We need a plug-in battery module for the RAID controllers in our blade servers. When the power fails, it keeps the write cache alive until someone gets the server running again. The cache takes about 70 mW from the battery, losses included, and I want at least 48 hours from a pack that has done its full year of service. Plan on 20,000 modules a year, at $25 or less each to build. A technician swaps the module with the server shut down, without tools and with nothing to drop, and needs a fault light that shows from the front. Recyclers must be able to get the battery out whole with a screwdriver.

The bay already exists, so you have to live with it. It is grounded steel, 66.4 mm wide and 18.1 mm high inside. There is a lower lip at the mouth. Low in the left wall is a 9 mm long opening that starts 13 mm behind the mouth, with 4 mm of room behind it. You can push and pull against both. At the back is a floating 2 x 5 plug with 3 mm pitch, on the centre line and 9 mm above the floor. It meets your connector about 115 mm behind the mouth. It takes up to 40 N over the last 3 mm, but the technician's hand shouldn't need more than 20 N, in or out. Locked, nothing may stand more than 15 mm out of the mouth, or the rack door catches it.

The bay supplies 5 V and no more than 2 W. The server's fans pull air through from the front at up to 35 °C. Keep the module under 200 g, because the blade's weight budget is nearly spent. The case around the battery has to be UL 94 V-0, and the module mustn't spoil the server's radio shielding.

The designer's answer:

**What 48 hours and an 18 mm bay leave**

The cache needs 0.07 W x 48 h = 3.4 Wh at the end of the year. A 3.7 V, 1.4 Ah lithium-ion cell holds 5.2 Wh, so it can lose a third of its capacity and still do the job. A round 18650 cell has the energy, but its 18 mm diameter fills the 18.1 mm bay before there is any floor under it. A pouch cell 4.5 mm thick, 44 mm wide and 60 mm long fits.

The charging circuit needs a board 54 x 75 mm. Laid end to end, cell and board take 135 mm, and the bay gives 115 mm. So they are stacked. The charger board lies 3 mm above the sled's floor, and the battery tray starts 3.4 mm above the board. The tray's lid ends about 1.3 mm under the bay's roof. A small adapter board at the rear carries the host connector and plugs onto the charger board through a 2 x 5 header.

**Halving the plug's 40 N**

A straight push or pull needs the full 40 N, twice what the hand is allowed. A jacking screw gives the force, but an M3 thread needs six turns for 3 mm, and a screw that springs back when undone doesn't push the module out again. A lever does both.

The lever turns on a rivet 25 mm left of centre. Its hook reaches into the opening in the bay's left wall, about 8.7 mm from the pivot, and the hand works 39.4 mm away on the other side. Hand and hook push the same way on the rivet, so closing takes 40 x 8.7 / (39.4 + 8.7) = 7 N at the end. Where the plug starts, the lever still stands about 18° open and its arms are less favourable, which makes about 11 N. On opening, a small tab under the lever presses on the bay's lower lip. The worst moment is near the end of the plug's travel, when the knob is pulled straight forward. The tab then works at 7.6 mm and the hand at about 23 mm, which makes 10 N.

A lever across the face would cover the air holes, so it lies under the floor, which steps up 2.1 mm at the front to make room. Only a 10 mm wide tab with a knob comes up in front. A fixed handle deep enough for fingers, about 20 mm, would break the 15 mm limit. The locked knob stands 11.9 mm out.

**A lock that stays on the lever**

The knob is a bought captive M3 panel screw, flared into the lever's tab. When undone it springs back 4 mm, and its end, which stood 3.2 mm out behind the tab, disappears into it. The lever swings in an arc, so the screw meets its nut about 0.6 mm off centre. Its 0.7 mm of float, its cone point and the nut's countersunk mouth take that up. A wave washer under the rivet's head keeps the open lever where it is left, at an estimated 1 to 3 N at the knob. A collar drawn down from the floor stops the swing at 35°.

**One steel sled for strength and shielding**

A moulded carrier would need plating to conduct. Galvanised steel conducts as it comes. The sled has about 11,400 mm² of sheet, which weighs 90 g at 1 mm. At 1.5 mm it would gain 45 g and put the module over 200 g, so it is 1 mm.

Connector force reaches the sled mainly through the adapter board's two screws, on 14 mm standoffs. If the floor gives under them, ears on the board meet notches in the side walls after 0.5 mm.

A foam gasket wrapped in conductive fabric touches the bay's roof. It is 1.3 mm high in a 0.8 mm gap, so it is squeezed by 38%. Four thin steel springs, two a side, touch the walls.

**Air and light from the front**

A linear charger loses more heat than a switching one, but it is cheaper, and at 0.125 A the loss is small. Even with an empty cell at 3.0 V it is (5 - 3.0) x 0.125 = 0.25 W, and the rest of the module adds 0.18 W, which makes 0.43 W. For an 8.5 °C rise that needs 0.43 / (1.2 x 1.0 x 8.5) = 0.04 l/s, and six hexagonal vents give about 70 mm² for it.

An empty cell takes at least 1.4 / 0.125 = 11 hours to charge. Twice the current would halve that, but it would warm the same air by 10 °C or more. In 35 °C air the cell would then reach 45 °C, where charging has to stop.

The fault signal arrives at the rear. A lamp in front would need its own wires past the battery. Instead the LED sits on the adapter board, and a clear pipe 92 mm long brings its light forward inside a black shroud.

**A battery that comes out whole**

The cell is taped into a moulded tray with its protection board. Two lugs screw the tray to standoffs, and three feet steady it. A 0.25 mm film is stuck on as the lid. A moulded lid would need another mould and use up most of the gap under the roof. The cell has 1.5 mm to swell before the thermistor on top of it reaches the film. To take the pack out, remove the adapter board's two screws, then the two lug screws, and unplug the lead. A loop of slack lets the plug be reached with the pack held aside.

**Making 20,000 a year**

- **Sled and lever:** progressive dies. The sled has six main bends, which on a press brake would mean 120,000 strokes a year. The die asks for one thickness throughout, corner reliefs and rounded corners. The lever is 1.2 mm high-strength steel HC420LA, zinc plated.
- **Grounding springs:** 0.05 mm stainless strip, formed on a multi-slide.
- **Bezel, tray and shroud:** injection-moulded PC-ABS V-0 with nearly even walls; the deeper tray and shroud also get 1° of draft. The light pipe is clear PC from a polished mould, gated on the rim of its head, away from both optical faces.
- **Overlay, lid and insulators:** PC film cut on steel-rule dies.
- **Gasket:** bought profile, cut to length.
- **Rivet:** cold headed and zinc plated.
- **Boards:** FR4, with surface-mounted parts reflowed and pinned parts soldered in their holes.
- **Bought:** cell, thermistor, thumbscrew, nut, washer, standoffs, connectors, LED and eight M3 x 5 screws, all one size.

**Order of assembly**

1. Press the standoffs and the nut into the sled, and stick in the insulators.
2. Hook in the springs, then heat-stake the bezel and the shroud.
3. Slide in the light pipe and trap its head with the overlay.
4. Flare the thumbscrew into the lever, then rivet lever and washer to the floor.
5. Screw down the charger board.
6. Build the pack, plug in its lead and screw it down.
7. Plug on the adapter board, screw it down and apply the gasket.

**Check against the brief**

- **48 hours after a year:** to be tested. A new cell gives 5.2 / 0.07 = 74 h, and an aged one must keep 65% of its capacity.
- **Hand force under 20 N:** to be tested. Calculation gives about 11 N plus up to 3 N of washer friction, but leaves out the drag of gasket and springs.
- **Last 3 mm of the plug:** met. The lever seats by 3.4 mm and ejects by 3.9 mm.
- **Fit in the bay:** met. The bezel, the widest part of the body, is 66 mm in 66.4 mm, and the sled is 17.6 mm high in 18.1 mm. The connector lies on the centre line, 9 mm above the bay's floor and 114.6 mm behind the mouth.
- **15 mm in front:** met, 11.9 mm locked.
- **Under 200 g:** met, 173 g estimated.
- **2 W at 5 V:** met, 5 x 0.125 + 0.18 = 0.8 W while charging.
- **35 °C air:** to be tested. If the fans draw 0.04 l/s through the module, which isn't known yet, and the cell gets no hotter than the air, it reaches 35 + 8.5 = 43.5 °C, only 1.5 °C under the point where charging has to stop. If the rise proves larger, the battery might not recharge after a power failure on a hot day, and the module needs a lower charging current or a switching charger.
- **V-0 around the battery:** not shown yet. V-0 grades are chosen for tray and lid, but their UL listings must cover the tray's 1.2 mm and the lid's 0.25 mm.
- **No tools, nothing loose:** met.
- **Battery out with a screwdriver:** met, four screws.
- **Fault light:** its brightness after 92 mm of pipe is to be tested.
- **Shielding:** to be tested. The slits between the front wall and the side walls, about 2 mm wide, are a weak spot. If they leak, they must be narrowed or bridged with contact springs.
- **$25:** not costed. Parts, tooling and assembly have to be priced before release. The film lid, linear charger, bought thumbscrew and single screw size serve it.

The eject tab decides the lever's steel. If the module jams and someone pulls with 20 N, the tab sees 20 x 39.4 / 4.3 = 183 N. The lip presses about 2 mm below the middle of the lever's sheet, and the tab's root is 5 mm wide and 1.2 mm thick (section modulus 1.2 mm³), so it sees 183 x 2 / 1.2 = 305 MPa, above the yield of mild steel. A mild steel tab would bend, so the lever is made of HC420LA, which yields at 420 MPa or more. Whether that is enough is still open: the force acts at the tab's edge, 2.5 mm off its middle, and the twist this adds must be worked out before the lever's die is ordered.

design.py (build123d, millimetres) builds the pieces and their assembly, and ends with product, the parts list, where each made piece names the folder of its shop programs. Its other words: bodies: what moves as one, the first standing still; joins: how the copies of a body hold; joints: a tree, each at 0 in the pose drawn; after: joints that move first; holds_by: the pair that keeps a setting, or hand, or load; flexible: thin and springy; stops: copies that meet at the end of a range; couples: gears, screws, belts and cables; springs: their two ends; cables: drawn only; order: each copy with the way it comes from, and how far; show: about six seconds of the product at work; stands: false if it is held, hung or bolted down; mounted: what a wall, door or bench holds; set: formed after fitting; part_of: the larger machine; yearly: how many are made in a year; spec: the ratings, loads, sizes and flows of such a product; turn: leaves its place by turning; tools: tool points with their payload. Part 1 of 2:

FILE: design.py
"""RAID write cache battery module in a front-loading sled."""
from math import tan, radians
from build123d import *

# x is across the module, y back from the bezel's face, z up from the foot of the eject tab.
CORNER_R = 0.5
DRAFT = 1

# Bezel and overlay
BEZEL_W, BEZEL_H, BEZEL_T, BEZEL_Z = 66, 14.9, 2, 3.4
BEZEL_TOP = BEZEL_Z + BEZEL_H
EAR_T, EAR_Y, EAR_LEAD = 1.5, 4.5, 0.6  # the ears taper to the sled's width and lead the bezel into the bay
RIM, OVERLAY_T, OVERLAY_GAP = 0.7, 0.25, 0.2
VENTS, VENT_AF, VENT_PITCH, VENT_X0, VENT_Z = 6, 3.9, 4.9, -18.2, 7.1
VENT_XS = [VENT_X0 + i * VENT_PITCH for i in range(VENTS)]
SCREW_X, SCREW_Z = 14.4, 7.5
WINDOW_X, WINDOW_Z, WINDOW_D = 28.4, 12.1, 2.7
PEG_D, PEG_PLAY, PEG_HEAD_D, PEG_HEAD_H = 2, 0.2, 3.4, 0.6  # heat stakes
BEZEL_PEGS = [(x, 13.2) for x in (-27, -2.5, 22)]
OVERLAY_X, OVERLAY_Z = BEZEL_W / 2 - RIM, BEZEL_Z + RIM
OVERLAY_OUTLINE = [
    (-OVERLAY_X, OVERLAY_Z), (-21.4, OVERLAY_Z), (-21.4, 10.2), (SCREW_X - 6, 10.2), (SCREW_X - 6, 13.6),
    (SCREW_X + 6, 13.6), (SCREW_X + 6, OVERLAY_Z), (OVERLAY_X, OVERLAY_Z),
    (OVERLAY_X, BEZEL_TOP - RIM), (-OVERLAY_X, BEZEL_TOP - RIM)]

# Sled. Its bay is the server maker's own, taken as 66.4 x 18.1, which squeezes the gasket by 38%; the bay's mouth
# lies at the back of the eject tab, and the hook's window in its left wall runs 9 back from the hook's face
SHEET, SLED_R = 1, 0.8
SLED_W, SLED_L, FLOOR_Z, WALL_TOP = 65, 110, 1, 18.6
FLOOR_TOP, WALL_X = FLOOR_Z + SHEET, SLED_W / 2 - SHEET
FRONT_W, FRONT_Y, FLANGE_Y = 61, BEZEL_T + SHEET, 7
TAIL_W, TAIL_Y, TAIL_R = 60, 115, 2  # the floor runs on round the tall standoffs and guards the connector
TONGUE_Z, JOGGLE_Y = 3.1, 23  # the floor steps up over the lever
NECK_W, NECK_Y, SLIT_W, SLIT_Y = 55, 20, 1.5, 28
WALL_Y, HOOK_NOTCH_Y, HOOK_NOTCH_Z = EAR_Y + 0.3, 22, 5
KEY_Y, KEY_L, KEY_Z = 101.5, 7, 14.6  # notches for the adapter board's ears
VENT_SLOT_W, VENT_SLOT_Y = 3.7, 5  # vents run on through the front bend
PIPE_NOTCH_W = 3.2
WALL_PATH = [(side * (SLED_W - SHEET) / 2, z) for side, z in (
    (-1, WALL_TOP), (-1, FLOOR_Z + SHEET / 2), (1, FLOOR_Z + SHEET / 2), (1, WALL_TOP))]
FRONT_PATH = [
    (SLIT_Y, FLOOR_Z + SHEET / 2), (JOGGLE_Y + TONGUE_Z - FLOOR_Z, FLOOR_Z + SHEET / 2),
    (JOGGLE_Y, TONGUE_Z + SHEET / 2), (FRONT_Y - SHEET / 2, TONGUE_Z + SHEET / 2),
    (FRONT_Y - SHEET / 2, BEZEL_TOP - SHEET / 2), (FLANGE_Y, BEZEL_TOP - SHEET / 2)]
WALL_OUTLINE = [
    (SLED_L, WALL_TOP), (KEY_Y + KEY_L / 2, WALL_TOP), (KEY_Y + KEY_L / 2, KEY_Z), (KEY_Y - KEY_L / 2, KEY_Z),
    (KEY_Y - KEY_L / 2, WALL_TOP), (7, WALL_TOP), (7, 16), (WALL_Y, 16), (WALL_Y, HOOK_NOTCH_Z),
    (HOOK_NOTCH_Y, HOOK_NOTCH_Z)]

# Gasket and grounding springs
GASKET_L, GASKET_W, GASKET_H = 60, 3, 1.3
GASKET_Y = FRONT_Y + SLED_R + GASKET_W / 2  # wholly on the flat behind the flange's bend
FINGER_T, FINGER_W, FINGER_SPAN, FINGER_RISE = 0.05, 4.5, 10, 3.2
FINGER_CROWN_R, FINGER_R = 6.5, 0.25  # pressed flat, the bow bears 740 MPa
FINGERS = [(-1, 24, 11.5), (-1, 84, 13.5), (1, 18, 13.5), (1, 84, 13.5)]  # side, y, z
# The slots stop the spreading legs while each foot still laps the web by 0.7
FINGER_FOOT, FINGER_SLOT_W, FINGER_SLOT_H, FINGER_WEB = 2.2, 1.2, 5, 9.7
FINGER_SLOTS = [(side, y + end * (FINGER_WEB + FINGER_SLOT_W) / 2, z) for side, y, z in FINGERS for end in (-1, 1)]
FINGER_PATH = [
    (-SHEET - FINGER_T / 2, FINGER_FOOT - FINGER_SPAN / 2), (-SHEET - FINGER_T / 2, -FINGER_SPAN / 2),
    (0.1, -FINGER_SPAN / 2), (FINGER_RISE, 0), (0.1, FINGER_SPAN / 2),
    (-SHEET - FINGER_T / 2, FINGER_SPAN / 2), (-SHEET - FINGER_T / 2, FINGER_SPAN / 2 - FINGER_FOOT)]
FINGER_RADII = [FINGER_R, FINGER_R, FINGER_CROWN_R, FINGER_R, FINGER_R]

# Lever: 39.4 from pivot to thumbscrew and 8.7 to the bay's edge; it seats by 3.4 and ejects by 3.9
LEVER_T, LEVER_R, LEVER_SWING = 1.2, 0.6, 35
LEVER_Z = TONGUE_Z - LEVER_T
PIVOT = (-25, 8.5)
HOOK_X, HOOK_Y, HOOK_W = -36.7, 13.4, 3.6
TAB_W, TAB_TOP, TAB_Y, TAB_CORNER = 10, 13.2, -1, 1.2
EJECT_X, EJECT_W, EJECT_Y, EJECT_CORNER, RELIEF_W = -26.8, 5, 0.4, 0.8, 1.2
TAB_ROOT, EJECT_ROOT = TAB_Y + LEVER_R, EJECT_Y + LEVER_R
ARM_END, ARM_FRONT = 30, 0.2
WAIST_X, HEEL_X, HEEL_Y, HEEL_W = -31.5, -20, 20.5, 8
NOSE_Y = 1.6  # from here the nose is cut back at the angle of the swing, and stays within the sled's width
STOP_D, STOP_H, STOP_ARM = 5, 1.1, 10.5  # collar drawn down from the floor, which ends the swing
STOP = tuple(Vector(PIVOT) + Vector(HEEL_X + STOP_D / 2 - PIVOT[0], STOP_ARM).rotate(Axis.Z, -LEVER_SWING))[:2]
EJECT_L, EJECT_R = EJECT_X - EJECT_W / 2, EJECT_X + EJECT_W / 2
LEVER_OUTLINE = [  # x, y, corner radius
    (SCREW_X + TAB_W / 2, TAB_ROOT, 0), (SCREW_X + TAB_W, ARM_FRONT, 0), (ARM_END, ARM_FRONT, 0.6), (ARM_END, 6, 2),
    (HEEL_X, 10, 3), (HEEL_X, HEEL_Y, 1), (HEEL_X - HEEL_W, HEEL_Y, 1), (WAIST_X, HOOK_Y + HOOK_W, 1),
    (HOOK_X, HOOK_Y + HOOK_W, 1.7), (HOOK_X, HOOK_Y, 1.7),
    (WAIST_X, HOOK_Y, 1), (WAIST_X, NOSE_Y + (EJECT_L - WAIST_X) / tan(radians(LEVER_SWING)), 5),
    (EJECT_L, NOSE_Y, 1), (EJECT_L, EJECT_ROOT, 0),
    (EJECT_R, EJECT_ROOT, 0), (EJECT_R, 2.4, 0.55), (EJECT_R + RELIEF_W, 2.4, 0.55), (EJECT_R + RELIEF_W, -0.3, 0.6),
    (-19, ARM_FRONT, 0), (SCREW_X - TAB_W, ARM_FRONT, 0), (SCREW_X - TAB_W / 2, TAB_ROOT, 0)]
TAB_PATH = [(TAB_ROOT + 1, LEVER_Z + LEVER_T / 2), (TAB_Y - LEVER_T / 2, LEVER_Z + LEVER_T / 2), (TAB_Y - LEVER_T / 2, TAB_TOP)]
EJECT_PATH = [(EJECT_ROOT + 1, LEVER_Z + LEVER_T / 2), (EJECT_Y - LEVER_T / 2, LEVER_Z + LEVER_T / 2), (EJECT_Y - LEVER_T / 2, 0)]
SINK = 0.6  # depth of the countersinks that staked ends fill
RIVET_TAIL_D, RIVET_D, RIVET_HEAD_D, RIVET_HEAD_H, PIVOT_PLAY = 3, 4, 8, 1.2, 0.15
WASHER_D, WASHER_BORE, WASHER_T, WASHER_GAP = 9, 4.3, 0.25, 0.6  # its 30 N cost 1 to 3 N at the knob

# Captive thumbscrew, M3 x 0.5, a bought unit; heights are from the lever's tab
THREAD_D, THREAD_PITCH, RETRACT = 3, 0.5, 4
KNOB_D, KNOB_L, KNOB_CHAMFER, KNOB_GAP, KNOB_ROLL_R = 12, 7.9, 0.9, 1.4, 1.2
HEAD_D, HEAD_H, HEAD_GROOVE, SLOT_W, SLOT_DEPTH = 7.1, 1.3, 0.3, 0.8, 0.3
CROSS_L, CROSS_W, CROSS_DEPTH = 3.2, 0.9, 1.9  # No. 1 cross recess
# Pushed in, the screw stands REACH proud and meets its nut 0.6 off centre: its point and float take that up
REACH, POINT_D, POINT_L, FLOAT, NECK_D = 3.2, 1, 0.9, 0.7, 2.4
COLLAR_D, COLLAR_H, COLLAR_RIB, KNOB_LIP_T, KNOB_SEAT_L = 8.6, 1.2, 0.8, 0.8, 0.9
FERRULE_D, FERRULE_SHANK_D, FERRULE_FLANGE_D, FERRULE_BORE, FERRULE_LEDGE = 6.8, 4.8, 9.2, 5.6, 0.8
FERRULE_H = KNOB_GAP + KNOB_L - HEAD_H - COLLAR_H
FERRULE_FLANGE_Z = KNOB_GAP + KNOB_LIP_T + RETRACT
NECK_L = FERRULE_H + LEVER_T
SPRING_D, SPRING_WIRE, SPRING_L = 5, 0.35, FERRULE_H - FERRULE_LEDGE  # 1.5 N fitted, 0.6 N drawn back
NUT_D, NUT_MOUTH_D, NUT_FLARE_D, NUT_FLARE_H = 5.5, 3.6, 5, 0.4  # swaged in the front wall
NUT_L = BEZEL_T - TAB_Y
TAB_FACE = TAB_Y - LEVER_T

# Boards, standoffs and connectors
STANDOFF_D, SCREW_HOLE = 4.2, 3.2  # M3 self-clinching standoffs
CHARGER_Z, CHARGER_T, CHARGER_Y0, CHARGER_Y1 = 5, 1.6, 28, 103
CHARGER_TOP = CHARGER_Z + CHARGER_T
CHARGER_SCREWS = [(x, y) for y in (34, 88) for x in (-24, 18)]
ADAPTER_Z, ADAPTER_T, ADAPTER_W, ADAPTER_Y0, ADAPTER_Y1, ADAPTER_EAR_L = 15, 1.2, 62, 97, 112, 6
ADAPTER_TOP = ADAPTER_Z + ADAPTER_T
ADAPTER_SCREWS = [(x, 107.5) for x in (-26, 26)]
STACK, STACK_PITCH, STACK_HOLE = (16, 100.3), 2, 0.8  # 2 x 5 header and socket, 2 mm pitch
HOST_Y, HOST_PITCH, HOST_HOLE = 104, 3, 1  # 2 x 5 blind-mate header, 3 mm pitch
HOST_W, HOST_L, HOST_H = 21.4, 11.4, 10  # its mouth is flush with the floor's tail
FUNNEL_X, FUNNEL_Z, FUNNEL_L = 2.5, 1.5, 3  # gathers twice the sled's play and scatter; the bay's plug floats
HOST_PEGS, HOST_PEG_D = [(x, HOST_Y + 4.3) for x in (-4, 4)], 3
LED_Y, LED_PITCH, LED_HOLE, HOLDER = 99.5, 2.54, 0.9, 4.6
FILM_T, FILM_R, FILM_HOLE, FILM_W = 0.25, 2, 5, 60  # insulators
PAD, PAD_W, PAD_L = (-1.5, 14), 35, 17

# Battery pack
TRAY_X, TRAY_W, TRAY_Y0, TRAY_Y1, STEP_X, STEP_Y = -3, 54, 7.5, 96, 15.3, 30.5
TRAY_Z, TRAY_TOP, TRAY_WALL, TRAY_R, LABEL_T = 10, 17.5, 1.2, 1.5, 0.25
TRAY_LEFT, TRAY_RIGHT, TRAY_FLOOR = TRAY_X - TRAY_W / 2, TRAY_X + TRAY_W / 2, TRAY_Z + TRAY_WALL
TRAY_OUTLINE = [(TRAY_LEFT, TRAY_Y0), (STEP_X, TRAY_Y0), (STEP_X, STEP_Y), (TRAY_RIGHT, STEP_Y),
                (TRAY_RIGHT, TRAY_Y1), (TRAY_LEFT, TRAY_Y1)]
# Two lugs, on a line through the pack's centre of mass, are screwed on standoffs; three feet steady it
LUG_W, LUG_REACH, LUG_TOP, LUG_HOLE, RIB_T, GUSSET_H = 9, 4, 10.6, 3.5, 1, 3
POST_D, FRONT_POST_L, REAR_POST_L = 5.4, 6, 8  # M3 self-clinching standoffs with the wide barrel
FRONT_LUG, REAR_LUG = (STEP_X + LUG_REACH, 16), (-24, TRAY_Y1 + LUG_REACH)
FOOT_L, FEET = 6, [(-1, 16, TONGUE_Z + SHEET), (-1, 60, CHARGER_TOP), (1, 80, CHARGER_TOP)]  # side, y, z of the sole
CELL_W, CELL_L, CELL_H, CELL_Y, TERRACE_L = 44, 56, 4.5, 37.5, 4
CELL_TAB_W, CELL_TAB_T, CELL_TAB_PITCH, CELL_TAB_Y = 4, 0.15, 18, 26.5
CELL_PLAY, CELL_MIDDLE = 0.6, CELL_Y + CELL_L / 2  # between two ribs, which also bear the label
NTC_W, NTC_T, NTC_Y, NTC_PITCH = 3.6, 0.3, 25, 1.8  # film thermistor, from the pack board to the middle of the pouch
PACK, PACK_W, PACK_L, PACK_T = (-7.3, 20.3), 41, 21.4, 0.8
LEAD_Y, LEAD_PITCH, LEAD_HOLE = 12, 3.6, 0.6
LEAD_XS = [TRAY_X + i * LEAD_PITCH for i in (-1, 0, 1)]
LOOP_X, LOOP_R, LOOP_Z = 10, 4.5, 7  # slack, so that the lead is plugged in with the pack held aside
SOCKET_Y, SOCKET_H, PLUG_L = CHARGER_Y0 + 0.8, 2.9, 2  # 3 ways at 1 mm

# Light pipe and shroud
PIPE_D, PIPE_END, PIPE_HEAD_D, PIPE_HEAD_L, PIPE_PLAY = 2.5, 92, 3.8, 0.7, 0.2
PIPE_POCKET_D = 5  # leaves room for the gate mark on the head
SHROUD_T, SHROUD_Y0, SHROUD_GAP, BRIDGE_L = 1.1, 5, 1.1, 3  # the gap leaves room for the springs' feet
BLOCK_Y, BLOCK_L, BLOCK_T, BLOCK_TOP = 63, 12.5, 2, 16.4
SHROUD_PEGS = [(BLOCK_Y + dy, 14.7) for dy in (-3.5, 3.5)]

BASE = (Align.CENTER, Align.CENTER, Align.MIN)


def rounded(points, radius, plane=Plane.XY):
    """A closed outline with rounded corners."""
    with BuildSketch(plane) as outline:
        with BuildLine():
            FilletPolyline(points, radius=radius, close=True)
        make_face()
    return outline.sketch


def symmetric(half):
    """An outline from its right half."""
    return half + [(-x, y) for x, y in half[::-1]]


def bent(path, radii, thickness, plane):
    """The section of a bent sheet, from its middle line and inside radii."""
    with BuildSketch(plane) as section:
        with BuildLine():
            FilletPolyline(path, radius=[r + thickness / 2 for r in radii])
        trace(line_width=thickness)
    return section.sketch


def turned(profile, rounds=()):
    """A piece revolved about z from (radius, z) corners; rounds are (corner number, radius)."""
    with BuildPart() as piece:
        revolve(rounded(profile, [dict(rounds).get(i, 0) for i in range(len(profile))], Plane.XZ))
    return piece.part


def past_lug(left, right):
    """The plan of the charger board or its insulator, with a corner cut out for the pack's rear standoff."""
    x, y = REAR_LUG[0] + LUG_REACH, TRAY_Y1
    return [(left, CHARGER_Y0), (right, CHARGER_Y0), (right, CHARGER_Y1), (x, CHARGER_Y1), (x, y), (left, y)]


def make_sled():
    with BuildPart() as tongue:
        extrude(bent(FRONT_PATH, [SLED_R] * 4, SHEET, Plane.YZ), FRONT_W / 2, both=True)
        plan = symmetric([(NECK_W / 2, SLED_L), (NECK_W / 2, NECK_Y), (FRONT_W / 2, NECK_Y), (FRONT_W / 2, 0)])
        extrude(rounded(plan, CORNER_R), WALL_TOP, dir=(0, 0, 1), mode=Mode.INTERSECT)
        vent_top = VENT_Z + VENT_SLOT_W / 2 * tan(radians(30))
        with BuildSketch(Plane.XZ) as vents:
            with Locations([(x, 0) for x in VENT_XS]):
                Polygon((-VENT_SLOT_W / 2, 0), (VENT_SLOT_W / 2, 0), (VENT_SLOT_W / 2, vent_top),
                        (0, 2 * vent_top - VENT_Z), (-VENT_SLOT_W / 2, vent_top), align=None)
        extrude(vents.sketch, VENT_SLOT_Y, dir=(0, 1, 0), mode=Mode.SUBTRACT)
        with BuildSketch(Plane.XZ):
            with Locations(BEZEL_PEGS):
                Circle((PEG_D + PEG_PLAY) / 2)
            with Locations((SCREW_X, SCREW_Z)):
                Circle(STANDOFF_D / 2)
            with Locations((WINDOW_X + PIPE_NOTCH_W, WINDOW_Z)):
                SlotCenterToCenter(2 * PIPE_NOTCH_W, PIPE_NOTCH_W)
        extrude(amount=-FRONT_Y, mode=Mode.SUBTRACT)
        with Locations((*PIVOT, TONGUE_Z + SHEET)):
            Hole((RIVET_D + PIVOT_PLAY) / 2, SHEET)
        with Locations((*FRONT_LUG, TONGUE_Z + SHEET)):
            Hole(POST_D / 2)
        with Locations((*STOP, TONGUE_Z - STOP_H)):
            Cylinder(STOP_D / 2, STOP_H, align=BASE)
            Hole((STOP_D - SHEET) / 2)
    with BuildPart() as sled:
        extrude(bent(WALL_PATH, [SLED_R] * 2, SHEET, Plane.XZ), SLED_L, dir=(0, 1, 0))
        side = rounded([*WALL_OUTLINE, (HOOK_NOTCH_Y, 0), (SLED_L, 0)], CORNER_R, Plane.YZ)
        extrude(side, SLED_W, both=True, mode=Mode.INTERSECT)
        half = [(NECK_W / 2 + SLIT_W, SLIT_Y), (NECK_W / 2 + SLIT_W, HOOK_NOTCH_Y), (WALL_X, HOOK_NOTCH_Y), (WALL_X, NECK_Y)]
        opening = rounded(symmetric(half), [0, CORNER_R, 0, 0, 0, 0, CORNER_R, 0])
        extrude(opening, TONGUE_Z, dir=(0, 0, 1), mode=Mode.SUBTRACT)
        add(tongue.part)
        half = [(TAIL_W / 2, TAIL_Y), (TAIL_W / 2, SLED_L), (WALL_X - SLED_R, SLED_L), (WALL_X - SLED_R, KEY_Y)]
        tail = rounded(symmetric(half), [TAIL_R, CORNER_R, 0, 0, 0, 0, CORNER_R, TAIL_R], Plane.XY.offset(FLOOR_Z))
        extrude(tail, SHEET, dir=(0, 0, 1))
        with Locations([(side * (NECK_W + SLIT_W) / 2, SLIT_Y, FLOOR_TOP) for side in (-1, 1)]):
            Hole(SLIT_W / 2, SHEET)
        with Locations([(x, y, FLOOR_TOP) for x, y in CHARGER_SCREWS + ADAPTER_SCREWS]):
            Hole(STANDOFF_D / 2, SHEET)
        with Locations((*REAR_LUG, FLOOR_TOP)):
            Hole(POST_D / 2, SHEET)
        with Locations([(side * WALL_X, y, z) for side, y, z in FINGER_SLOTS]):
            Box(2 * SHEET, FINGER_SLOT_W, FINGER_SLOT_H, mode=Mode.SUBTRACT)
        with Locations(Plane.YZ.offset(SLED_W / 2)), Locations(SHROUD_PEGS):
            CounterSinkHole((PEG_D + PEG_PLAY) / 2, (PEG_D + PEG_PLAY) / 2 + SINK, SHEET, 90)
    return sled.part


def make_bezel(staked=True):
    with BuildPart() as bezel:
        with BuildSketch(Plane.XZ):
            with Locations((0, BEZEL_Z + BEZEL_H / 2)):
                RectangleRounded(BEZEL_W, BEZEL_H, CORNER_R)
        extrude(amount=-EAR_Y)
        fillet(bezel.faces().sort_by(Axis.Y)[0].edges(), 0.3)
        with BuildSketch():
            Polygon(symmetric([(BEZEL_W / 2, 0), (BEZEL_W / 2, BEZEL_T), (BEZEL_W / 2 - EAR_LEAD, EAR_Y)]), align=None)
        extrude(amount=WALL_TOP, mode=Mode.INTERSECT)
        with BuildSketch(Plane.XZ.offset(-BEZEL_T)):
            Rectangle(BEZEL_W - 2 * EAR_T, 2 * WALL_TOP)
        extrude(amount=-EAR_Y, mode=Mode.SUBTRACT)
        with BuildSketch(Plane.XZ):
            Polygon(OVERLAY_OUTLINE, align=None)
            offset(amount=OVERLAY_GAP, kind=Kind.INTERSECTION)
        extrude(amount=-OVERLAY_T, mode=Mode.SUBTRACT)
        with BuildSketch(Plane.XZ):
            with Locations([(x, VENT_Z) for x in VENT_XS]):
                RegularPolygon(VENT_AF / 2, 6, major_radius=False, rotation=30)
            with Locations((SCREW_X, SCREW_Z)):
                Circle(NUT_D / 2 + PEG_PLAY)
        extrude(amount=-BEZEL_T, mode=Mode.SUBTRACT)
        with Locations(Plane.XZ), Locations((WINDOW_X, WINDOW_Z)):
            CounterBoreHole((PIPE_D + PIPE_PLAY) / 2, PIPE_POCKET_D / 2, OVERLAY_T + PIPE_HEAD_L, BEZEL_T)
        with BuildSketch(Plane.XZ.offset(-BEZEL_T)), Locations(BEZEL_PEGS):
            Circle(PEG_D / 2)
        extrude(amount=-SHEET)
        head_d = PEG_HEAD_D if staked else PEG_D
        with BuildSketch(Plane.XZ.offset(-FRONT_Y)), Locations(BEZEL_PEGS):
            Circle(head_d / 2)
        extrude(amount=-PEG_HEAD_H * (PEG_HEAD_D / head_d) ** 2)
    return bezel.part


def make_overlay():
    with BuildPart() as overlay:
        with BuildSketch():
            Polygon(OVERLAY_OUTLINE, align=None)
            with Locations((WINDOW_X, WINDOW_Z)):
                Circle(WINDOW_D / 2, mode=Mode.SUBTRACT)
        extrude(amount=OVERLAY_T)
    return overlay.part

def make_gasket():
    with BuildPart() as gasket:
        with BuildSketch(Plane.YZ) as section:
            Rectangle(GASKET_W, GASKET_H, align=(Align.CENTER, Align.MIN))
            fillet(section.vertices().group_by(Axis.Y)[-1], GASKET_H / 2)
        extrude(amount=GASKET_L / 2, both=True)
    return gasket.part


def make_grounding_spring():
    with BuildPart() as finger:
        extrude(bent(FINGER_PATH, FINGER_RADII, FINGER_T, Plane.XY), FINGER_W / 2, both=True)
    return finger.part

def make_lever():
    with BuildPart() as lever:
        arm = rounded([(x, y) for x, y, _ in LEVER_OUTLINE], [r for *_, r in LEVER_OUTLINE], Plane.XY.offset(LEVER_Z))
        extrude(arm, LEVER_T, dir=(0, 0, 1))
        extrude(bent(TAB_PATH, [LEVER_R], LEVER_T, Plane.YZ.offset(SCREW_X)), TAB_W / 2, both=True)
        extrude(bent(EJECT_PATH, [LEVER_R], LEVER_T, Plane.YZ.offset(EJECT_X)), EJECT_W / 2, both=True)
        fillet(lever.edges().filter_by(Axis.Y).group_by(Axis.Z)[-1], TAB_CORNER)
        fillet(lever.edges().filter_by(Axis.Y).group_by(Axis.Z)[0], EJECT_CORNER)
        with Locations(Plane((*PIVOT, LEVER_Z), z_dir=(0, 0, -1))):
            CounterSinkHole(RIVET_TAIL_D / 2, RIVET_TAIL_D / 2 + SINK, LEVER_T, 90)
        with Locations(Plane((SCREW_X, TAB_Y, SCREW_Z), z_dir=(0, 1, 0))):
            CounterSinkHole(FERRULE_SHANK_D / 2, FERRULE_SHANK_D / 2 + SINK, LEVER_T, 90)
    return lever.part


def make_pivot_rivet():
    """Its shoulder stands on the lever at z = 0, and its tail is spread flush."""
    tail, head = RIVET_TAIL_D / 2, SHEET + WASHER_GAP
    return turned([(0, -LEVER_T), (tail + SINK, -LEVER_T), (tail, SINK - LEVER_T), (tail, 0), (RIVET_D / 2, 0),
                   (RIVET_D / 2, head), (RIVET_HEAD_D / 2, head), (RIVET_HEAD_D / 2, head + RIVET_HEAD_H),
                   (0, head + RIVET_HEAD_H)], [(7, CORNER_R)])


def make_ferrule():
    shank, hole = FERRULE_SHANK_D / 2, NECK_D / 2 + FLOAT
    return turned([(hole, -LEVER_T), (shank + SINK, -LEVER_T), (shank, SINK - LEVER_T), (shank, 0), (FERRULE_D / 2, 0),
                   (FERRULE_D / 2, FERRULE_FLANGE_Z), (FERRULE_FLANGE_D / 2, FERRULE_FLANGE_Z),
                   (FERRULE_FLANGE_D / 2, FERRULE_H), (FERRULE_BORE / 2, FERRULE_H),
                   (FERRULE_BORE / 2, FERRULE_LEDGE), (hole, FERRULE_LEDGE)])


def collar():
    """The screw's collar, with four ribs that bite into the knob."""
    with BuildPart() as piece:
        Cylinder(COLLAR_D / 2, COLLAR_H, align=BASE)
        with PolarLocations(COLLAR_D / 2, 4):
            Box(COLLAR_RIB, COLLAR_RIB, COLLAR_H, align=BASE)
    return piece.part


def make_knob():
    """Its rear lip, at z = 0, catches behind the ferrule's flange."""
    eye, lip, bore, floor = HEAD_D / 2, FERRULE_D / 2 + FLOAT, FERRULE_FLANGE_D / 2 + FLOAT, KNOB_L - HEAD_H - KNOB_SEAT_L
    with BuildPart() as knob:
        add(turned([(lip, 0), (KNOB_D / 2, 0), (KNOB_D / 2, KNOB_L - KNOB_CHAMFER), (KNOB_D / 2 - KNOB_CHAMFER, KNOB_L),
                    (eye + HEAD_GROOVE, KNOB_L), (eye, KNOB_L - HEAD_GROOVE), (eye, floor), (bore, floor), (bore, KNOB_LIP_T),
                    (lip, KNOB_LIP_T)], [(1, KNOB_ROLL_R)]))
        with Locations((0, 0, FERRULE_H - KNOB_GAP)):
            add(collar(), mode=Mode.SUBTRACT)
    return knob.part


def cross_recess():
    """Sunk from z = 0."""
    with BuildPart() as recess:
        with BuildSketch():
            Rectangle(CROSS_L, CROSS_W)
            Rectangle(CROSS_W, CROSS_L)
        extrude(amount=-CROSS_DEPTH)
        with Locations((0, 0, -CROSS_DEPTH / 2)):
            Cone(CROSS_W / 2 - 0.05, CROSS_L / 2, CROSS_DEPTH, mode=Mode.INTERSECT)
    return recess.part


def make_captive_screw():
    """The collar's underside, z = 0, bottoms on the ferrule."""
    top, tip = COLLAR_H + HEAD_H, -NECK_L - REACH
    with BuildPart() as screw:
        add(turned([(0, tip), (POINT_D / 2, tip), (THREAD_D / 2, tip + POINT_L), (THREAD_D / 2, -NECK_L),
                    (NECK_D / 2, THREAD_PITCH / 2 - NECK_L), (NECK_D / 2, 0), (HEAD_D / 2, 0), (HEAD_D / 2, top), (0, top)],
                   [(7, HEAD_GROOVE)]))
        add(collar())
        with Locations((0, 0, top)):
            add(cross_recess(), mode=Mode.SUBTRACT)
            Box(COLLAR_D, SLOT_W, 2 * SLOT_DEPTH, mode=Mode.SUBTRACT)
    return screw.part


def make_locking_nut():
    """Its body stands on the front wall at z = 0, and its knurled shank is rolled over behind it."""
    thread, shank, end = THREAD_D / 2, STANDOFF_D / 2, -SHEET - NUT_FLARE_H
    return turned([(thread, end), (NUT_FLARE_D / 2, end), (NUT_FLARE_D / 2, -SHEET), (shank, -SHEET), (shank, 0), (NUT_D / 2, 0),
                   (NUT_D / 2, NUT_L), (NUT_MOUTH_D / 2, NUT_L), (thread, NUT_L + thread - NUT_MOUTH_D / 2)])


def tube(outside, bore, length):
    with BuildPart() as piece:
        Cylinder(outside / 2, length, align=BASE)
        Hole(bore / 2)
    return piece.part


def make_knob_spring():
    return tube(SPRING_D, SPRING_D - 2 * SPRING_WIRE, SPRING_L)


def make_light_pipe():
    """Its lens, at z = 0, is flush in the overlay, which traps the head in the bezel."""
    head = OVERLAY_T + PIPE_HEAD_L
    return turned([(0, 0), (PIPE_D / 2, 0), (PIPE_D / 2, OVERLAY_T), (PIPE_HEAD_D / 2, OVERLAY_T), (PIPE_HEAD_D / 2, head),
                   (PIPE_D / 2, head), (PIPE_D / 2, PIPE_END), (0, PIPE_END)], [(6, PIPE_PLAY)])


def shroud_channel():
    """The room for the light pipe, open toward the sled's wall."""
    half = (PIPE_D + PIPE_PLAY) / 2
    wide = half + (WALL_X - WINDOW_X + half) * tan(radians(DRAFT))
    return [(WINDOW_X - half, WINDOW_Z - half), (WALL_X, WINDOW_Z - wide), (WALL_X, WINDOW_Z + wide), (WINDOW_X - half, WINDOW_Z + half)]


def make_shroud(staked=True):
    half = (PIPE_D + PIPE_PLAY) / 2
    with BuildPart() as shroud:
        with BuildSketch(Plane.XZ):
            Polygon(shroud_channel(), align=None)
            offset(amount=SHROUD_T, kind=Kind.INTERSECTION)
        extrude(amount=-PIPE_END)
        with BuildSketch():
            with Locations((WALL_X - SHROUD_GAP, SHROUD_Y0)):
                Rectangle(10, PIPE_END, align=(Align.MAX, Align.MIN))
            with Locations((WALL_X, BLOCK_Y)):
                Rectangle(BLOCK_T, BLOCK_L, align=(Align.MAX, Align.CENTER))
        extrude(amount=WALL_TOP, mode=Mode.INTERSECT)
        with Locations((WALL_X, BLOCK_Y, WINDOW_Z)):
            Box(BLOCK_T, BLOCK_L, BLOCK_TOP - WINDOW_Z, align=(Align.MAX, Align.CENTER, Align.MIN))
        with BuildSketch(Plane.XZ):
            Polygon(shroud_channel(), align=None)
        extrude(amount=-PIPE_END, mode=Mode.SUBTRACT)
        # At the rear a bridge keeps the pipe in; the back is open opposite it
        with Locations((WINDOW_X + half, PIPE_END, WINDOW_Z)):
            Box(SHROUD_T, BRIDGE_L, 2 * half + SHROUD_T, align=(Align.MIN, Align.MAX, Align.CENTER))
        with Locations((WINDOW_X - half, PIPE_END, WINDOW_Z)):
            Box(2 * SHROUD_T, BRIDGE_L + SHROUD_T, BEZEL_H, align=(Align.MAX, Align.MAX, Align.CENTER), mode=Mode.SUBTRACT)
        with Locations(Plane.YZ.offset(WALL_X)), Locations(SHROUD_PEGS):
            Cylinder(PEG_D / 2, SHEET if staked else SHEET + 0.7, align=BASE)
            if staked:
                with Locations((0, 0, SHEET - SINK)):
                    Cone((PEG_D + PEG_PLAY) / 2, (PEG_D + PEG_PLAY) / 2 + SINK, SINK, align=BASE)
    return shroud.part


def make_tray():
    height = TRAY_TOP - TRAY_Z
    with BuildPart() as room:
        with BuildSketch(Plane.XY.offset(TRAY_TOP)) as outline:
            Polygon(TRAY_OUTLINE, align=None)
            offset(amount=-TRAY_WALL, kind=Kind.INTERSECTION)
            fillet(outline.vertices(), TRAY_R / 2)
        extrude(amount=TRAY_WALL - height, taper=DRAFT)
        fillet(room.faces().sort_by(Axis.Z)[0].edges(), TRAY_WALL / 3)
    with BuildPart() as tray:
        with BuildSketch(Plane.XY.offset(TRAY_Z)):
            add(rounded(TRAY_OUTLINE, TRAY_R))
            offset(amount=height * tan(radians(DRAFT)))
        extrude(amount=height, taper=DRAFT)
        add(room.part, mode=Mode.SUBTRACT)
        with BuildSketch(Plane.XY.offset(TRAY_FLOOR)), Locations((TRAY_X, CELL_MIDDLE)):
            with GridLocations(CELL_W + 2 * CELL_PLAY + RIB_T, 0, 2, 1):
                SlotOverall(CELL_L - FOOT_L, RIB_T, rotation=90)
        extrude(amount=height - TRAY_WALL, taper=DRAFT / 2)
        for side, y, sole in FEET:
            with BuildSketch(Plane.XY.offset(TRAY_Z)), Locations((TRAY_X + side * (TRAY_W / 2 - TRAY_WALL), y)):
                SlotOverall(FOOT_L, TRAY_WALL, rotation=90)
            extrude(amount=sole - TRAY_Z, taper=DRAFT)
        for at, angle, seat in ((FRONT_LUG, 180, TONGUE_Z + FRONT_POST_L), (REAR_LUG, -90, FLOOR_Z + REAR_POST_L)):
            with Locations(Location((*at, LUG_TOP), angle)):
                add(lug(LUG_TOP - seat))
        with BuildSketch(Plane.XY.offset(TRAY_Z)), Locations((TRAY_X, LEAD_Y)):
            SlotCenterToCenter(2 * LEAD_PITCH, 4)
        extrude(amount=TRAY_WALL, mode=Mode.SUBTRACT)
    return tray.part


def lug(thickness):
    """Hangs under z = 0 about its screw, with two gussets to the tray's wall, which lies toward +x."""
    with BuildPart() as piece:
        with BuildSketch():
            Circle(LUG_W / 2)
            Rectangle(LUG_REACH + 2 * TRAY_WALL, LUG_W, align=(Align.MIN, Align.CENTER))
            Circle(LUG_HOLE / 2, mode=Mode.SUBTRACT)
        extrude(amount=-thickness)
        with BuildSketch([Plane.XZ.offset(side * (LUG_W - RIB_T) / 2) for side in (-1, 1)]):
            Polygon((0, 0), (LUG_REACH, 0), (LUG_REACH, GUSSET_H), align=None)
        extrude(amount=RIB_T / 2, both=True)
    return piece.part


def make_label():
    """Flame-retardant film that is the pack's lid; the cell has room to swell under it."""
    with BuildPart() as label:
        extrude(rounded(TRAY_OUTLINE, TRAY_R), LABEL_T, dir=(0, 0, 1))
    return label.part


def make_cell():
    """Pouch, sealed terrace and two tabs, lying on z = 0."""
    with BuildPart() as cell:
        with Locations((0, CELL_L / 2)):
            Box(CELL_W, CELL_L, CELL_H, align=BASE)
        fillet(cell.edges().group_by(Axis.Z)[-1], 1)
        with Locations((0, -TERRACE_L / 2)):
            Box(CELL_W, TERRACE_L, PACK_T + 2 * CELL_TAB_T, align=BASE)
        with Locations((0, (CELL_TAB_Y - CELL_Y) / 2, PACK_T)), GridLocations(CELL_TAB_PITCH, 0, 2, 1):
            Box(CELL_TAB_W, CELL_Y - CELL_TAB_Y, CELL_TAB_T, align=BASE)
    return cell.part


def make_tab_tape():
    with BuildPart() as tape:
        Box(30, 10, 0.1, align=(Align.CENTER, Align.MAX, Align.MIN))
    return tape.part


def make_thermistor():
    """Drawn from the tray's floor: its leads lie on the pack board, and its tip on the pouch."""
    low, high = PACK_T + NTC_T / 2, CELL_H + NTC_T / 2
    path = [(NTC_Y - 1, low), (NTC_Y + 0.5, low), (CELL_Y - TERRACE_L, high), (CELL_MIDDLE, high)]
    with BuildPart() as film:
        extrude(bent(path, [1, 1], NTC_T, Plane.YZ), NTC_W / 2, both=True)
    return film.part


def make_pack_board():
    with BuildPart() as board:
        with BuildSketch():
            with Locations(PACK):
                RectangleRounded(PACK_W, PACK_L, 1)
            with Locations([(x, LEAD_Y) for x in LEAD_XS]):
                Circle(LEAD_HOLE / 2, mode=Mode.SUBTRACT)
        extrude(amount=PACK_T)
    return board.part


def make_charger_board():
    with BuildPart() as board:
        with BuildSketch():
            add(rounded(past_lug(TRAY_LEFT, TRAY_RIGHT), CORNER_R))
            with Locations(CHARGER_SCREWS):
                Circle(SCREW_HOLE / 2, mode=Mode.SUBTRACT)
            with Locations(STACK), GridLocations(STACK_PITCH, STACK_PITCH, 5, 2):
                Circle(STACK_HOLE / 2, mode=Mode.SUBTRACT)
        extrude(amount=CHARGER_T)
    return board.part


def make_adapter_board():
    with BuildPart() as board:
        with BuildSketch() as outline:
            with Locations((0, (ADAPTER_Y0 + ADAPTER_Y1) / 2)):
                Rectangle(ADAPTER_W, ADAPTER_Y1 - ADAPTER_Y0)
            with Locations((0, KEY_Y)):
                Rectangle(SLED_W - 0.4, ADAPTER_EAR_L)
            fillet(outline.vertices(), CORNER_R)
            with Locations(ADAPTER_SCREWS):
                Circle(SCREW_HOLE / 2, mode=Mode.SUBTRACT)
            with Locations(STACK), GridLocations(STACK_PITCH, STACK_PITCH, 5, 2):
                Circle(STACK_HOLE / 2, mode=Mode.SUBTRACT)
            with Locations((0, HOST_Y - HOST_PITCH / 2)), GridLocations(HOST_PITCH, HOST_PITCH, 5, 2):
                Circle(HOST_HOLE / 2, mode=Mode.SUBTRACT)
            with Locations(HOST_PEGS):
                Circle(HOST_PEG_D / 2, mode=Mode.SUBTRACT)
            with Locations((WINDOW_X, LED_Y)), GridLocations(LED_PITCH, 0, 2, 1):
                Circle(LED_HOLE / 2, mode=Mode.SUBTRACT)
        extrude(amount=ADAPTER_T)
    return board.part


def make_insulator():
    """Lines the floor under the charger board."""
    with BuildPart() as film:
        with BuildSketch():
            add(rounded(past_lug(-FILM_W / 2, FILM_W / 2), FILM_R))
            with Locations(CHARGER_SCREWS):
                Circle(FILM_HOLE / 2, mode=Mode.SUBTRACT)
        extrude(amount=FILM_T)
    return film.part


def make_front_insulator():
    """Lines the raised floor under the pack's lead."""
    with BuildPart() as film:
        with BuildSketch():
            RectangleRounded(PAD_W, PAD_L, FILM_R)
        extrude(amount=FILM_T)
    return film.part


def make_host_connector():
    """Hangs under z = 0 with its first row of tails at y = 0. A rib keys the bay's plug, and the two earth pins make first."""
    room_w, room_h, floor, pin, tips, mouth = 15.4, 6, 1, 0.6, [6, 5, 5, 5, 5], TAIL_Y - HOST_Y
    with BuildPart() as header:
        with Locations((0, mouth, 0)):
            Box(HOST_W, HOST_L, HOST_H, align=(Align.CENTER, Align.MAX, Align.MAX))
        for y, flare in ((floor, 0), (mouth - FUNNEL_L, 0), (mouth, 2)):
            with BuildSketch(Plane.XZ.offset(-y)), Locations((0, -HOST_H / 2)):
                Rectangle(room_w + flare * FUNNEL_X, room_h + flare * FUNNEL_Z)
        loft(ruled=True, mode=Mode.SUBTRACT)
        with Locations((1.5 * HOST_PITCH, floor, (room_h - HOST_H) / 2)):
            Box(1, max(tips), 1, align=(Align.CENTER, Align.MIN, Align.MAX))
        for row in (0, 1):
            pin_z, tail_y = (0.5 - row) * HOST_PITCH - (HOST_H + pin) / 2, -row * HOST_PITCH
            for column, tip in enumerate(tips, -2):
                with Locations((column * HOST_PITCH, tail_y, pin_z)):
                    Box(pin, tip - tail_y, pin, align=(Align.CENTER, Align.MIN, Align.MIN))
                    Box(pin, pin, ADAPTER_T + 0.3 - pin_z, align=BASE)
        with Locations([(x, y - HOST_Y) for x, y in HOST_PEGS]):
            Cylinder(HOST_PEG_D / 2, ADAPTER_T, align=BASE)
    return header.part


def make_stack_header():
    with BuildPart() as header:
        Box(5 * STACK_PITCH, 2 * STACK_PITCH, 2, align=BASE)
        with Locations((0, 0, -CHARGER_T - 0.6)), GridLocations(STACK_PITCH, STACK_PITCH, 5, 2):
            Box(0.5, 0.5, 9.7, align=BASE)
    return header.part


def make_stack_socket():
    """Hangs under z = 0."""
    with BuildPart() as socket:
        with Locations((0, 0, -4.3)):
            Box(5 * STACK_PITCH, 2 * STACK_PITCH, 4.3, align=BASE)
            with GridLocations(STACK_PITCH, STACK_PITCH, 5, 2):
                Box(0.5, 0.5, 3.8, align=BASE, mode=Mode.SUBTRACT)
        with GridLocations(STACK_PITCH, STACK_PITCH, 5, 2):
            Box(0.5, 0.5, ADAPTER_T + 0.3, align=BASE)
    return socket.part


def make_pack_socket():
    """Its mouth is at y = 0."""
    with BuildPart() as socket:
        Box(5, 4.3, SOCKET_H, align=(Align.CENTER, Align.MIN, Align.MIN))
        with Locations((0, 0, SOCKET_H / 2)):
            Box(4, 6, 2, mode=Mode.SUBTRACT)
    return socket.part


def make_pack_plug():
    with BuildPart() as plug:
        Box(5, PLUG_L, 2.6, align=(Align.CENTER, Align.MAX, Align.CENTER))
        Box(4.04, 3, 2, align=(Align.CENTER, Align.MIN, Align.CENTER))
    return plug.part


def make_fault_led():
    """3 mm lamp looking along -y from a holder, which seats under the adapter board and so sets it on the light pipe's axis."""
    with BuildPart() as led:
        with Locations((0, 0.7, ADAPTER_Z - WINDOW_Z)):
            Box(HOLDER, HOLDER, HOLDER + 0.5, align=(Align.CENTER, Align.MAX, Align.MAX))
        with Locations(Plane.XZ):
            add(turned([(0, 0), (1.5, 0), (1.5, 6.6), (0, 6.6)], [(2, 1.4)]))
        with GridLocations(LED_PITCH, 0, 2, 1):
            Box(0.5, 0.5, ADAPTER_TOP + 0.3 - WINDOW_Z, align=BASE)
    return led.part


def make_board_screw():
    """ISO 7045 M3 x 5"""
    with BuildPart() as screw:
        add(turned([(0, -5), (1.15, -5), (1.5, -4.65), (1.5, 0), (2.8, 0), (2.8, 2.4), (0, 2.4)], [(5, 1.4)]))
        with Locations((0, 0, 2.4)):
            add(cross_recess(), mode=Mode.SUBTRACT)
    return screw.part

def make_standoff(length, outside=STANDOFF_D):
    return tube(outside, THREAD_D, length)


def make_wave_washer():
    """As fitted: bowed once, from the sled's floor to the rivet's head."""
    with BuildPart() as washer:
        with BuildSketch(Plane.XZ):
            with BuildLine():
                ThreePointArc((-WASHER_D / 2, WASHER_T / 2), (0, WASHER_GAP - WASHER_T / 2), (WASHER_D / 2, WASHER_T / 2))
            trace(line_width=WASHER_T)
        extrude(amount=WASHER_D, both=True)
        add(tube(WASHER_D - 0.1, WASHER_BORE, 2 * WASHER_GAP), mode=Mode.INTERSECT)
    return washer.part


def on_screw(height):
    """On the thumbscrew's axis, z pointing out of the front, so far from the lever's tab."""
    return Location((SCREW_X, TAB_FACE - height, SCREW_Z), (90, 0, 0))


if __name__ == "__main__":
    finger, screw = make_grounding_spring(), make_board_screw()
    short_standoff, tall_standoff = make_standoff(CHARGER_Z - FLOOR_Z), make_standoff(ADAPTER_Z - FLOOR_Z)
    assembly = Compound(children=[
        Location() * make_sled(),  # Sled-1

        Location() * make_bezel(),  # Bezel-1
        Location((0, OVERLAY_T, 0), (90, 0, 0)) * make_overlay(),  # Overlay-1
        Location((0, GASKET_Y, BEZEL_TOP)) * make_gasket(),  # Gasket-1
        *[Location((side * SLED_W / 2, y, z), 90 - 90 * side) * finger for side, y, z in FINGERS],  # Grounding spring
        Location() * make_lever(),  # Lever-1
        Location((*PIVOT, TONGUE_Z)) * make_pivot_rivet(),  # Pivot rivet-1
        Location((*PIVOT, TONGUE_Z + SHEET)) * make_wave_washer(),  # Wave washer-1
        on_screw(0) * make_ferrule(),  # Ferrule-1
        on_screw(FERRULE_LEDGE) * make_knob_spring(),  # Knob spring-1
        on_screw(FERRULE_H) * make_captive_screw(),  # Captive screw-1
        on_screw(KNOB_GAP) * make_knob(),  # Knob-1
        Location((SCREW_X, BEZEL_T, SCREW_Z), (90, 0, 0)) * make_locking_nut(),  # Locking nut-1
        *[Location((x, y, FLOOR_Z)) * short_standoff for x, y in CHARGER_SCREWS],  # Short standoff
        *[Location((x, y, FLOOR_Z)) * tall_standoff for x, y in ADAPTER_SCREWS],  # Tall standoff
        Location((*FRONT_LUG, TONGUE_Z)) * make_standoff(FRONT_POST_L, POST_D),  # Front pack standoff-1
        Location((*REAR_LUG, FLOOR_Z)) * make_standoff(REAR_POST_L, POST_D),  # Rear pack standoff-1
        Location((0, 0, FLOOR_TOP)) * make_insulator(),  # Insulator-1
        Location((*PAD, TONGUE_Z + SHEET)) * make_front_insulator(),  # Front insulator-1
        Location() * make_shroud(),  # Shroud-1
        Location((WINDOW_X, 0, WINDOW_Z), (-90, 0, 0)) * make_light_pipe(),  # Light pipe-1
        Location((0, 0, CHARGER_Z)) * make_charger_board(),  # Charger board-1
        Location((*STACK, CHARGER_TOP)) * make_stack_header(),  # Stack header-1
        Location((TRAY_X, SOCKET_Y, CHARGER_TOP)) * make_pack_socket(),  # Pack socket-1
        Location((TRAY_X, SOCKET_Y, CHARGER_TOP + SOCKET_H / 2)) * make_pack_plug(),  # Pack plug-1
        *[Location((x, y, CHARGER_TOP)) * screw for x, y in CHARGER_SCREWS],  # Board screw
        Location() * make_tray(),  # Tray-1
        Location((0, 0, TRAY_FLOOR)) * make_pack_board(),  # Pack board-1
        Location((TRAY_X, CELL_Y, TRAY_FLOOR)) * make_cell(),  # Cell-1
        Location((TRAY_X, CELL_Y - 1, TRAY_FLOOR + PACK_T + 2 * CELL_TAB_T)) * make_tab_tape(),  # Tab tape-1
        Location((TRAY_X, 0, TRAY_FLOOR)) * make_thermistor(),  # Thermistor-1
        Location((0, 0, TRAY_TOP)) * make_label(),  # Label-1
        *[Location((x, y, LUG_TOP)) * screw for x, y in (FRONT_LUG, REAR_LUG)],  # Board screw
        Location((0, 0, ADAPTER_Z)) * make_adapter_board(),  # Adapter board-1
        Location((0, HOST_Y, ADAPTER_Z)) * make_host_connector(),  # Host connector-1
        Location((*STACK, ADAPTER_Z)) * make_stack_socket(),  # Stack socket-1
        Location((WINDOW_X, LED_Y, WINDOW_Z)) * make_fault_led(),  # Fault LED-1
        *[Location((x, y, ADAPTER_TOP)) * screw for x, y in ADAPTER_SCREWS],  # Board screw
    ])


def copies(name, first, last):
    return [f"{name}-{i}" for i in range(first, last + 1)]


def m3(male, start, end):
    return [{"male": male, "d": THREAD_D, "pitch": THREAD_PITCH, "from": [0, 0, start], "to": [0, 0, end]}]


def pack_standoff(length):
    return {"bought": f"self-clinching standoff M3 x {length}, barrel {POST_D}", "finish": "zinc steel", "material": "steel",
            "grams": 0.8, "threads": m3(False, length, 0)}


UP, DOWN, FRONT, REAR, LEFT, RIGHT = [0, 0, 1], [0, 0, -1], [0, -1, 0], [0, 1, 0], [-1, 0, 0], [1, 0, 0]
UNSCREW = 360 * RETRACT / THREAD_PITCH
STANDOFFS = copies("Short standoff", 1, 4) + copies("Tall standoff", 1, 2) + ["Front pack standoff-1", "Rear pack standoff-1"]
THUMBSCREW = f"floating captive panel screw M3, flare-in, sprung, knob {KNOB_D}, float {FLOAT}"

product = {
    "name": "RAID write cache battery module",
    "yearly": 20000,
    "pieces": {
        "Sled": {"folder": "sled", "material": "galvanised steel DX51D", "finish": "zinc steel"},
        "Bezel": {"folder": "bezel", "material": "PC-ABS V0", "finish": "#7d7b72 plastic", "set": True},
        "Overlay": {"folder": "overlay", "material": "PC", "finish": "#78756d plastic"},
        "Gasket": {"folder": "gasket", "material": "foam", "finish": "#9a8668 plastic"},  # wrapped in conductive plated fabric
        "Grounding spring": {"folder": "grounding_spring", "material": "stainless spring steel 301", "finish": "stainless steel", "flexible": True},
        "Lever": {"folder": "lever", "material": "high-strength steel HC420LA", "finish": "zinc steel"},
        "Pivot rivet": {"folder": "pivot_rivet", "material": "cold-heading steel C10C", "finish": "zinc steel", "set": True},
        "Insulator": {"folder": "insulator", "material": "PC V0", "finish": "black plastic"},
        "Front insulator": {"folder": "front_insulator", "material": "PC V0", "finish": "black plastic"},
        "Shroud": {"folder": "shroud", "material": "PC-ABS V0", "finish": "black plastic", "set": True},
        "Light pipe": {"folder": "light_pipe", "material": "PC", "finish": "clear"},
        "Tray": {"folder": "tray", "material": "PC-ABS V0", "finish": "black plastic"},
        "Label": {"folder": "label", "material": "PC V0", "finish": "#302b2b plastic"},
        "Pack board": {"folder": "pack_board", "material": "FR4", "finish": "green plastic"},
        "Charger board": {"folder": "charger_board", "material": "FR4", "finish": "green plastic"},
        "Adapter board": {"folder": "adapter_board", "material": "FR4", "finish": "green plastic"},
        "Ferrule": {"bought": THUMBSCREW, "finish": "zinc steel", "material": "steel", "grams": 1, "set": True},
        "Knob spring": {"bought": THUMBSCREW, "finish": "stainless steel", "material": "stainless steel 304", "grams": 0.1},
        "Captive screw": {"bought": THUMBSCREW, "finish": "stainless steel", "material": "stainless steel 304", "grams": 1.3,
                          "threads": m3(True, -NECK_L, -NECK_L - REACH)},
        "Knob": {"bought": THUMBSCREW, "finish": "aluminium", "material": "aluminium", "grams": 0.8},
        "Thermistor": {"bought": "film NTC thermistor 10k", "finish": "#c77a14 plastic", "material": "PET", "grams": 0.1},
        "Cell": {"bought": "lithium-ion pouch cell 3.7 V 1400 mAh, 4.5 x 44 x 60", "finish": "aluminium", "grams": 27},
        "Tab tape": {"bought": "polyimide tape 10 wide", "finish": "#c77a14 plastic", "material": "PET", "grams": 0.1},
        "Host connector": {"bought": "blind-mate header 2 x 5, 3 mm pitch, right angle, keyed, with guide funnel, 5 A", "finish": "black plastic", "grams": 3},
        "Stack header": {"bought": "pin header 2 x 5, 2 mm pitch, 2 A", "finish": "black plastic", "grams": 0.4},
        "Stack socket": {"bought": "pin socket 2 x 5, 2 mm pitch, 2 A", "finish": "black plastic", "grams": 0.4},
        "Pack socket": {"bought": "wire-to-board socket, 3 ways, 1 mm pitch, 1 A", "finish": "white plastic", "grams": 0.1},
        "Pack plug": {"bought": "wire-to-board plug, 3 ways, 1 mm pitch, 1 A", "finish": "white plastic", "grams": 0.1},
        "Fault LED": {"bought": "amber LED 3 mm in right-angle holder, 2 V 10 mA", "finish": "#ffa000 plastic", "grams": 0.2},
        "Wave washer": {"bought": f"wave washer {WASHER_BORE} x {WASHER_D} x {WASHER_T}, one bow, free height 1, 30 N at {WASHER_GAP}",
                        "finish": "stainless steel", "material": "stainless spring steel 301", "grams": 0.1, "flexible": True},
        "Locking nut": {"bought": f"swage standoff M3 x {NUT_L}, body {NUT_D}, knurled shank", "finish": "zinc steel", "material": "steel",
                        "grams": 0.5, "set": True, "threads": m3(False, NUT_L, -SHEET - NUT_FLARE_H)},
        "Front pack standoff": pack_standoff(FRONT_POST_L),
        "Rear pack standoff": pack_standoff(REAR_POST_L),
        "Short standoff": {"bought": "STANDOFF M3x4"},
        "Tall standoff": {"bought": "STANDOFF M3x14"},
        "Board screw": {"bought": "ISO7045 M3x5"},
    },
    "bodies": {"sled": ["Sled-1"], "lever": ["Lever-1", "Pivot rivet-1", "Ferrule-1", "Knob spring-1"],
               "thumbscrew": ["Captive screw-1", "Knob-1"]},
    "joins": [
        *[[name, "Sled-1", "press"] for name in STANDOFFS],  # self-clinching: head and undercut hold them
        *[[name, "Sled-1", "snap"] for name in copies("Grounding spring", 1, 4)],
        ["Bezel-1", "Sled-1", "stake"], ["Shroud-1", "Sled-1", "stake"],
        ["Pivot rivet-1", "Lever-1", "stake"], ["Ferrule-1", "Lever-1", "stake"], ["Locking nut-1", "Sled-1", "stake"],
        # Every glue is an adhesive backing or double-sided tape, the gasket's a conductive one
        ["Overlay-1", "Bezel-1", "glue"], ["Gasket-1", "Sled-1", "glue"],
        ["Insulator-1", "Sled-1", "glue"], ["Front insulator-1", "Sled-1", "glue"],
        ["Cell-1", "Tray-1", "glue"], ["Pack board-1", "Tray-1", "glue"], ["Cell-1", "Pack board-1", "solder"],
        ["Tab tape-1", "Cell-1", "glue"], ["Label-1", "Tray-1", "glue"],
        ["Thermistor-1", "Cell-1", "glue"], ["Thermistor-1", "Pack board-1", "solder"],
        ["Stack header-1", "Charger board-1", "solder"], ["Pack socket-1", "Charger board-1", "solder"],
        ["Pack plug-1", "Pack socket-1", "press"],  # a friction latch that can be undone
        *[[name, "Adapter board-1", "solder"] for name in ("Host connector-1", "Stack socket-1", "Fault LED-1")],
    ],
    "joints": [
        {"name": "eject", "type": "hinge", "on": "sled", "moves": "lever", "at": [*PIVOT, TONGUE_Z], "axis": DOWN,
         "range": [0, LEVER_SWING], "after": {"knob.turn": UNSCREW}, "holds_by": ["Lever-1", "Sled-1"]},  # pressed together by the wave washer
        {"name": "knob", "type": "turn-slide", "on": "lever", "moves": "thumbscrew", "at": [SCREW_X, TAB_FACE, SCREW_Z],
         "axis": FRONT, "range": {"slide": [0, RETRACT], "turn": [0, UNSCREW]}},
    ],
    # The thread lets go after five turns; the spring does the rest, and the knob then spins freely
    "couples": [{"follows": "knob.slide", "drive": "knob.turn", "ratio": THREAD_PITCH / 360, "between": ["Locking nut-1", "Captive screw-1"]}],
    "stops": [{"joint": "eject", "at": 0, "between": ["Ferrule-1", "Locking nut-1"]},
              {"joint": "eject", "at": LEVER_SWING, "between": ["Lever-1", "Sled-1"]},
              {"joint": "knob.slide", "at": 0, "between": ["Captive screw-1", "Ferrule-1"]},
              {"joint": "knob.slide", "at": RETRACT, "between": ["Knob-1", "Ferrule-1"]}],
    "springs": [{"copy": "Knob spring-1", "from": ["lever", [SCREW_X, TAB_FACE - FERRULE_LEDGE, SCREW_Z]],
                 "to": ["thumbscrew", [SCREW_X, TAB_FACE - FERRULE_H, SCREW_Z]]}],
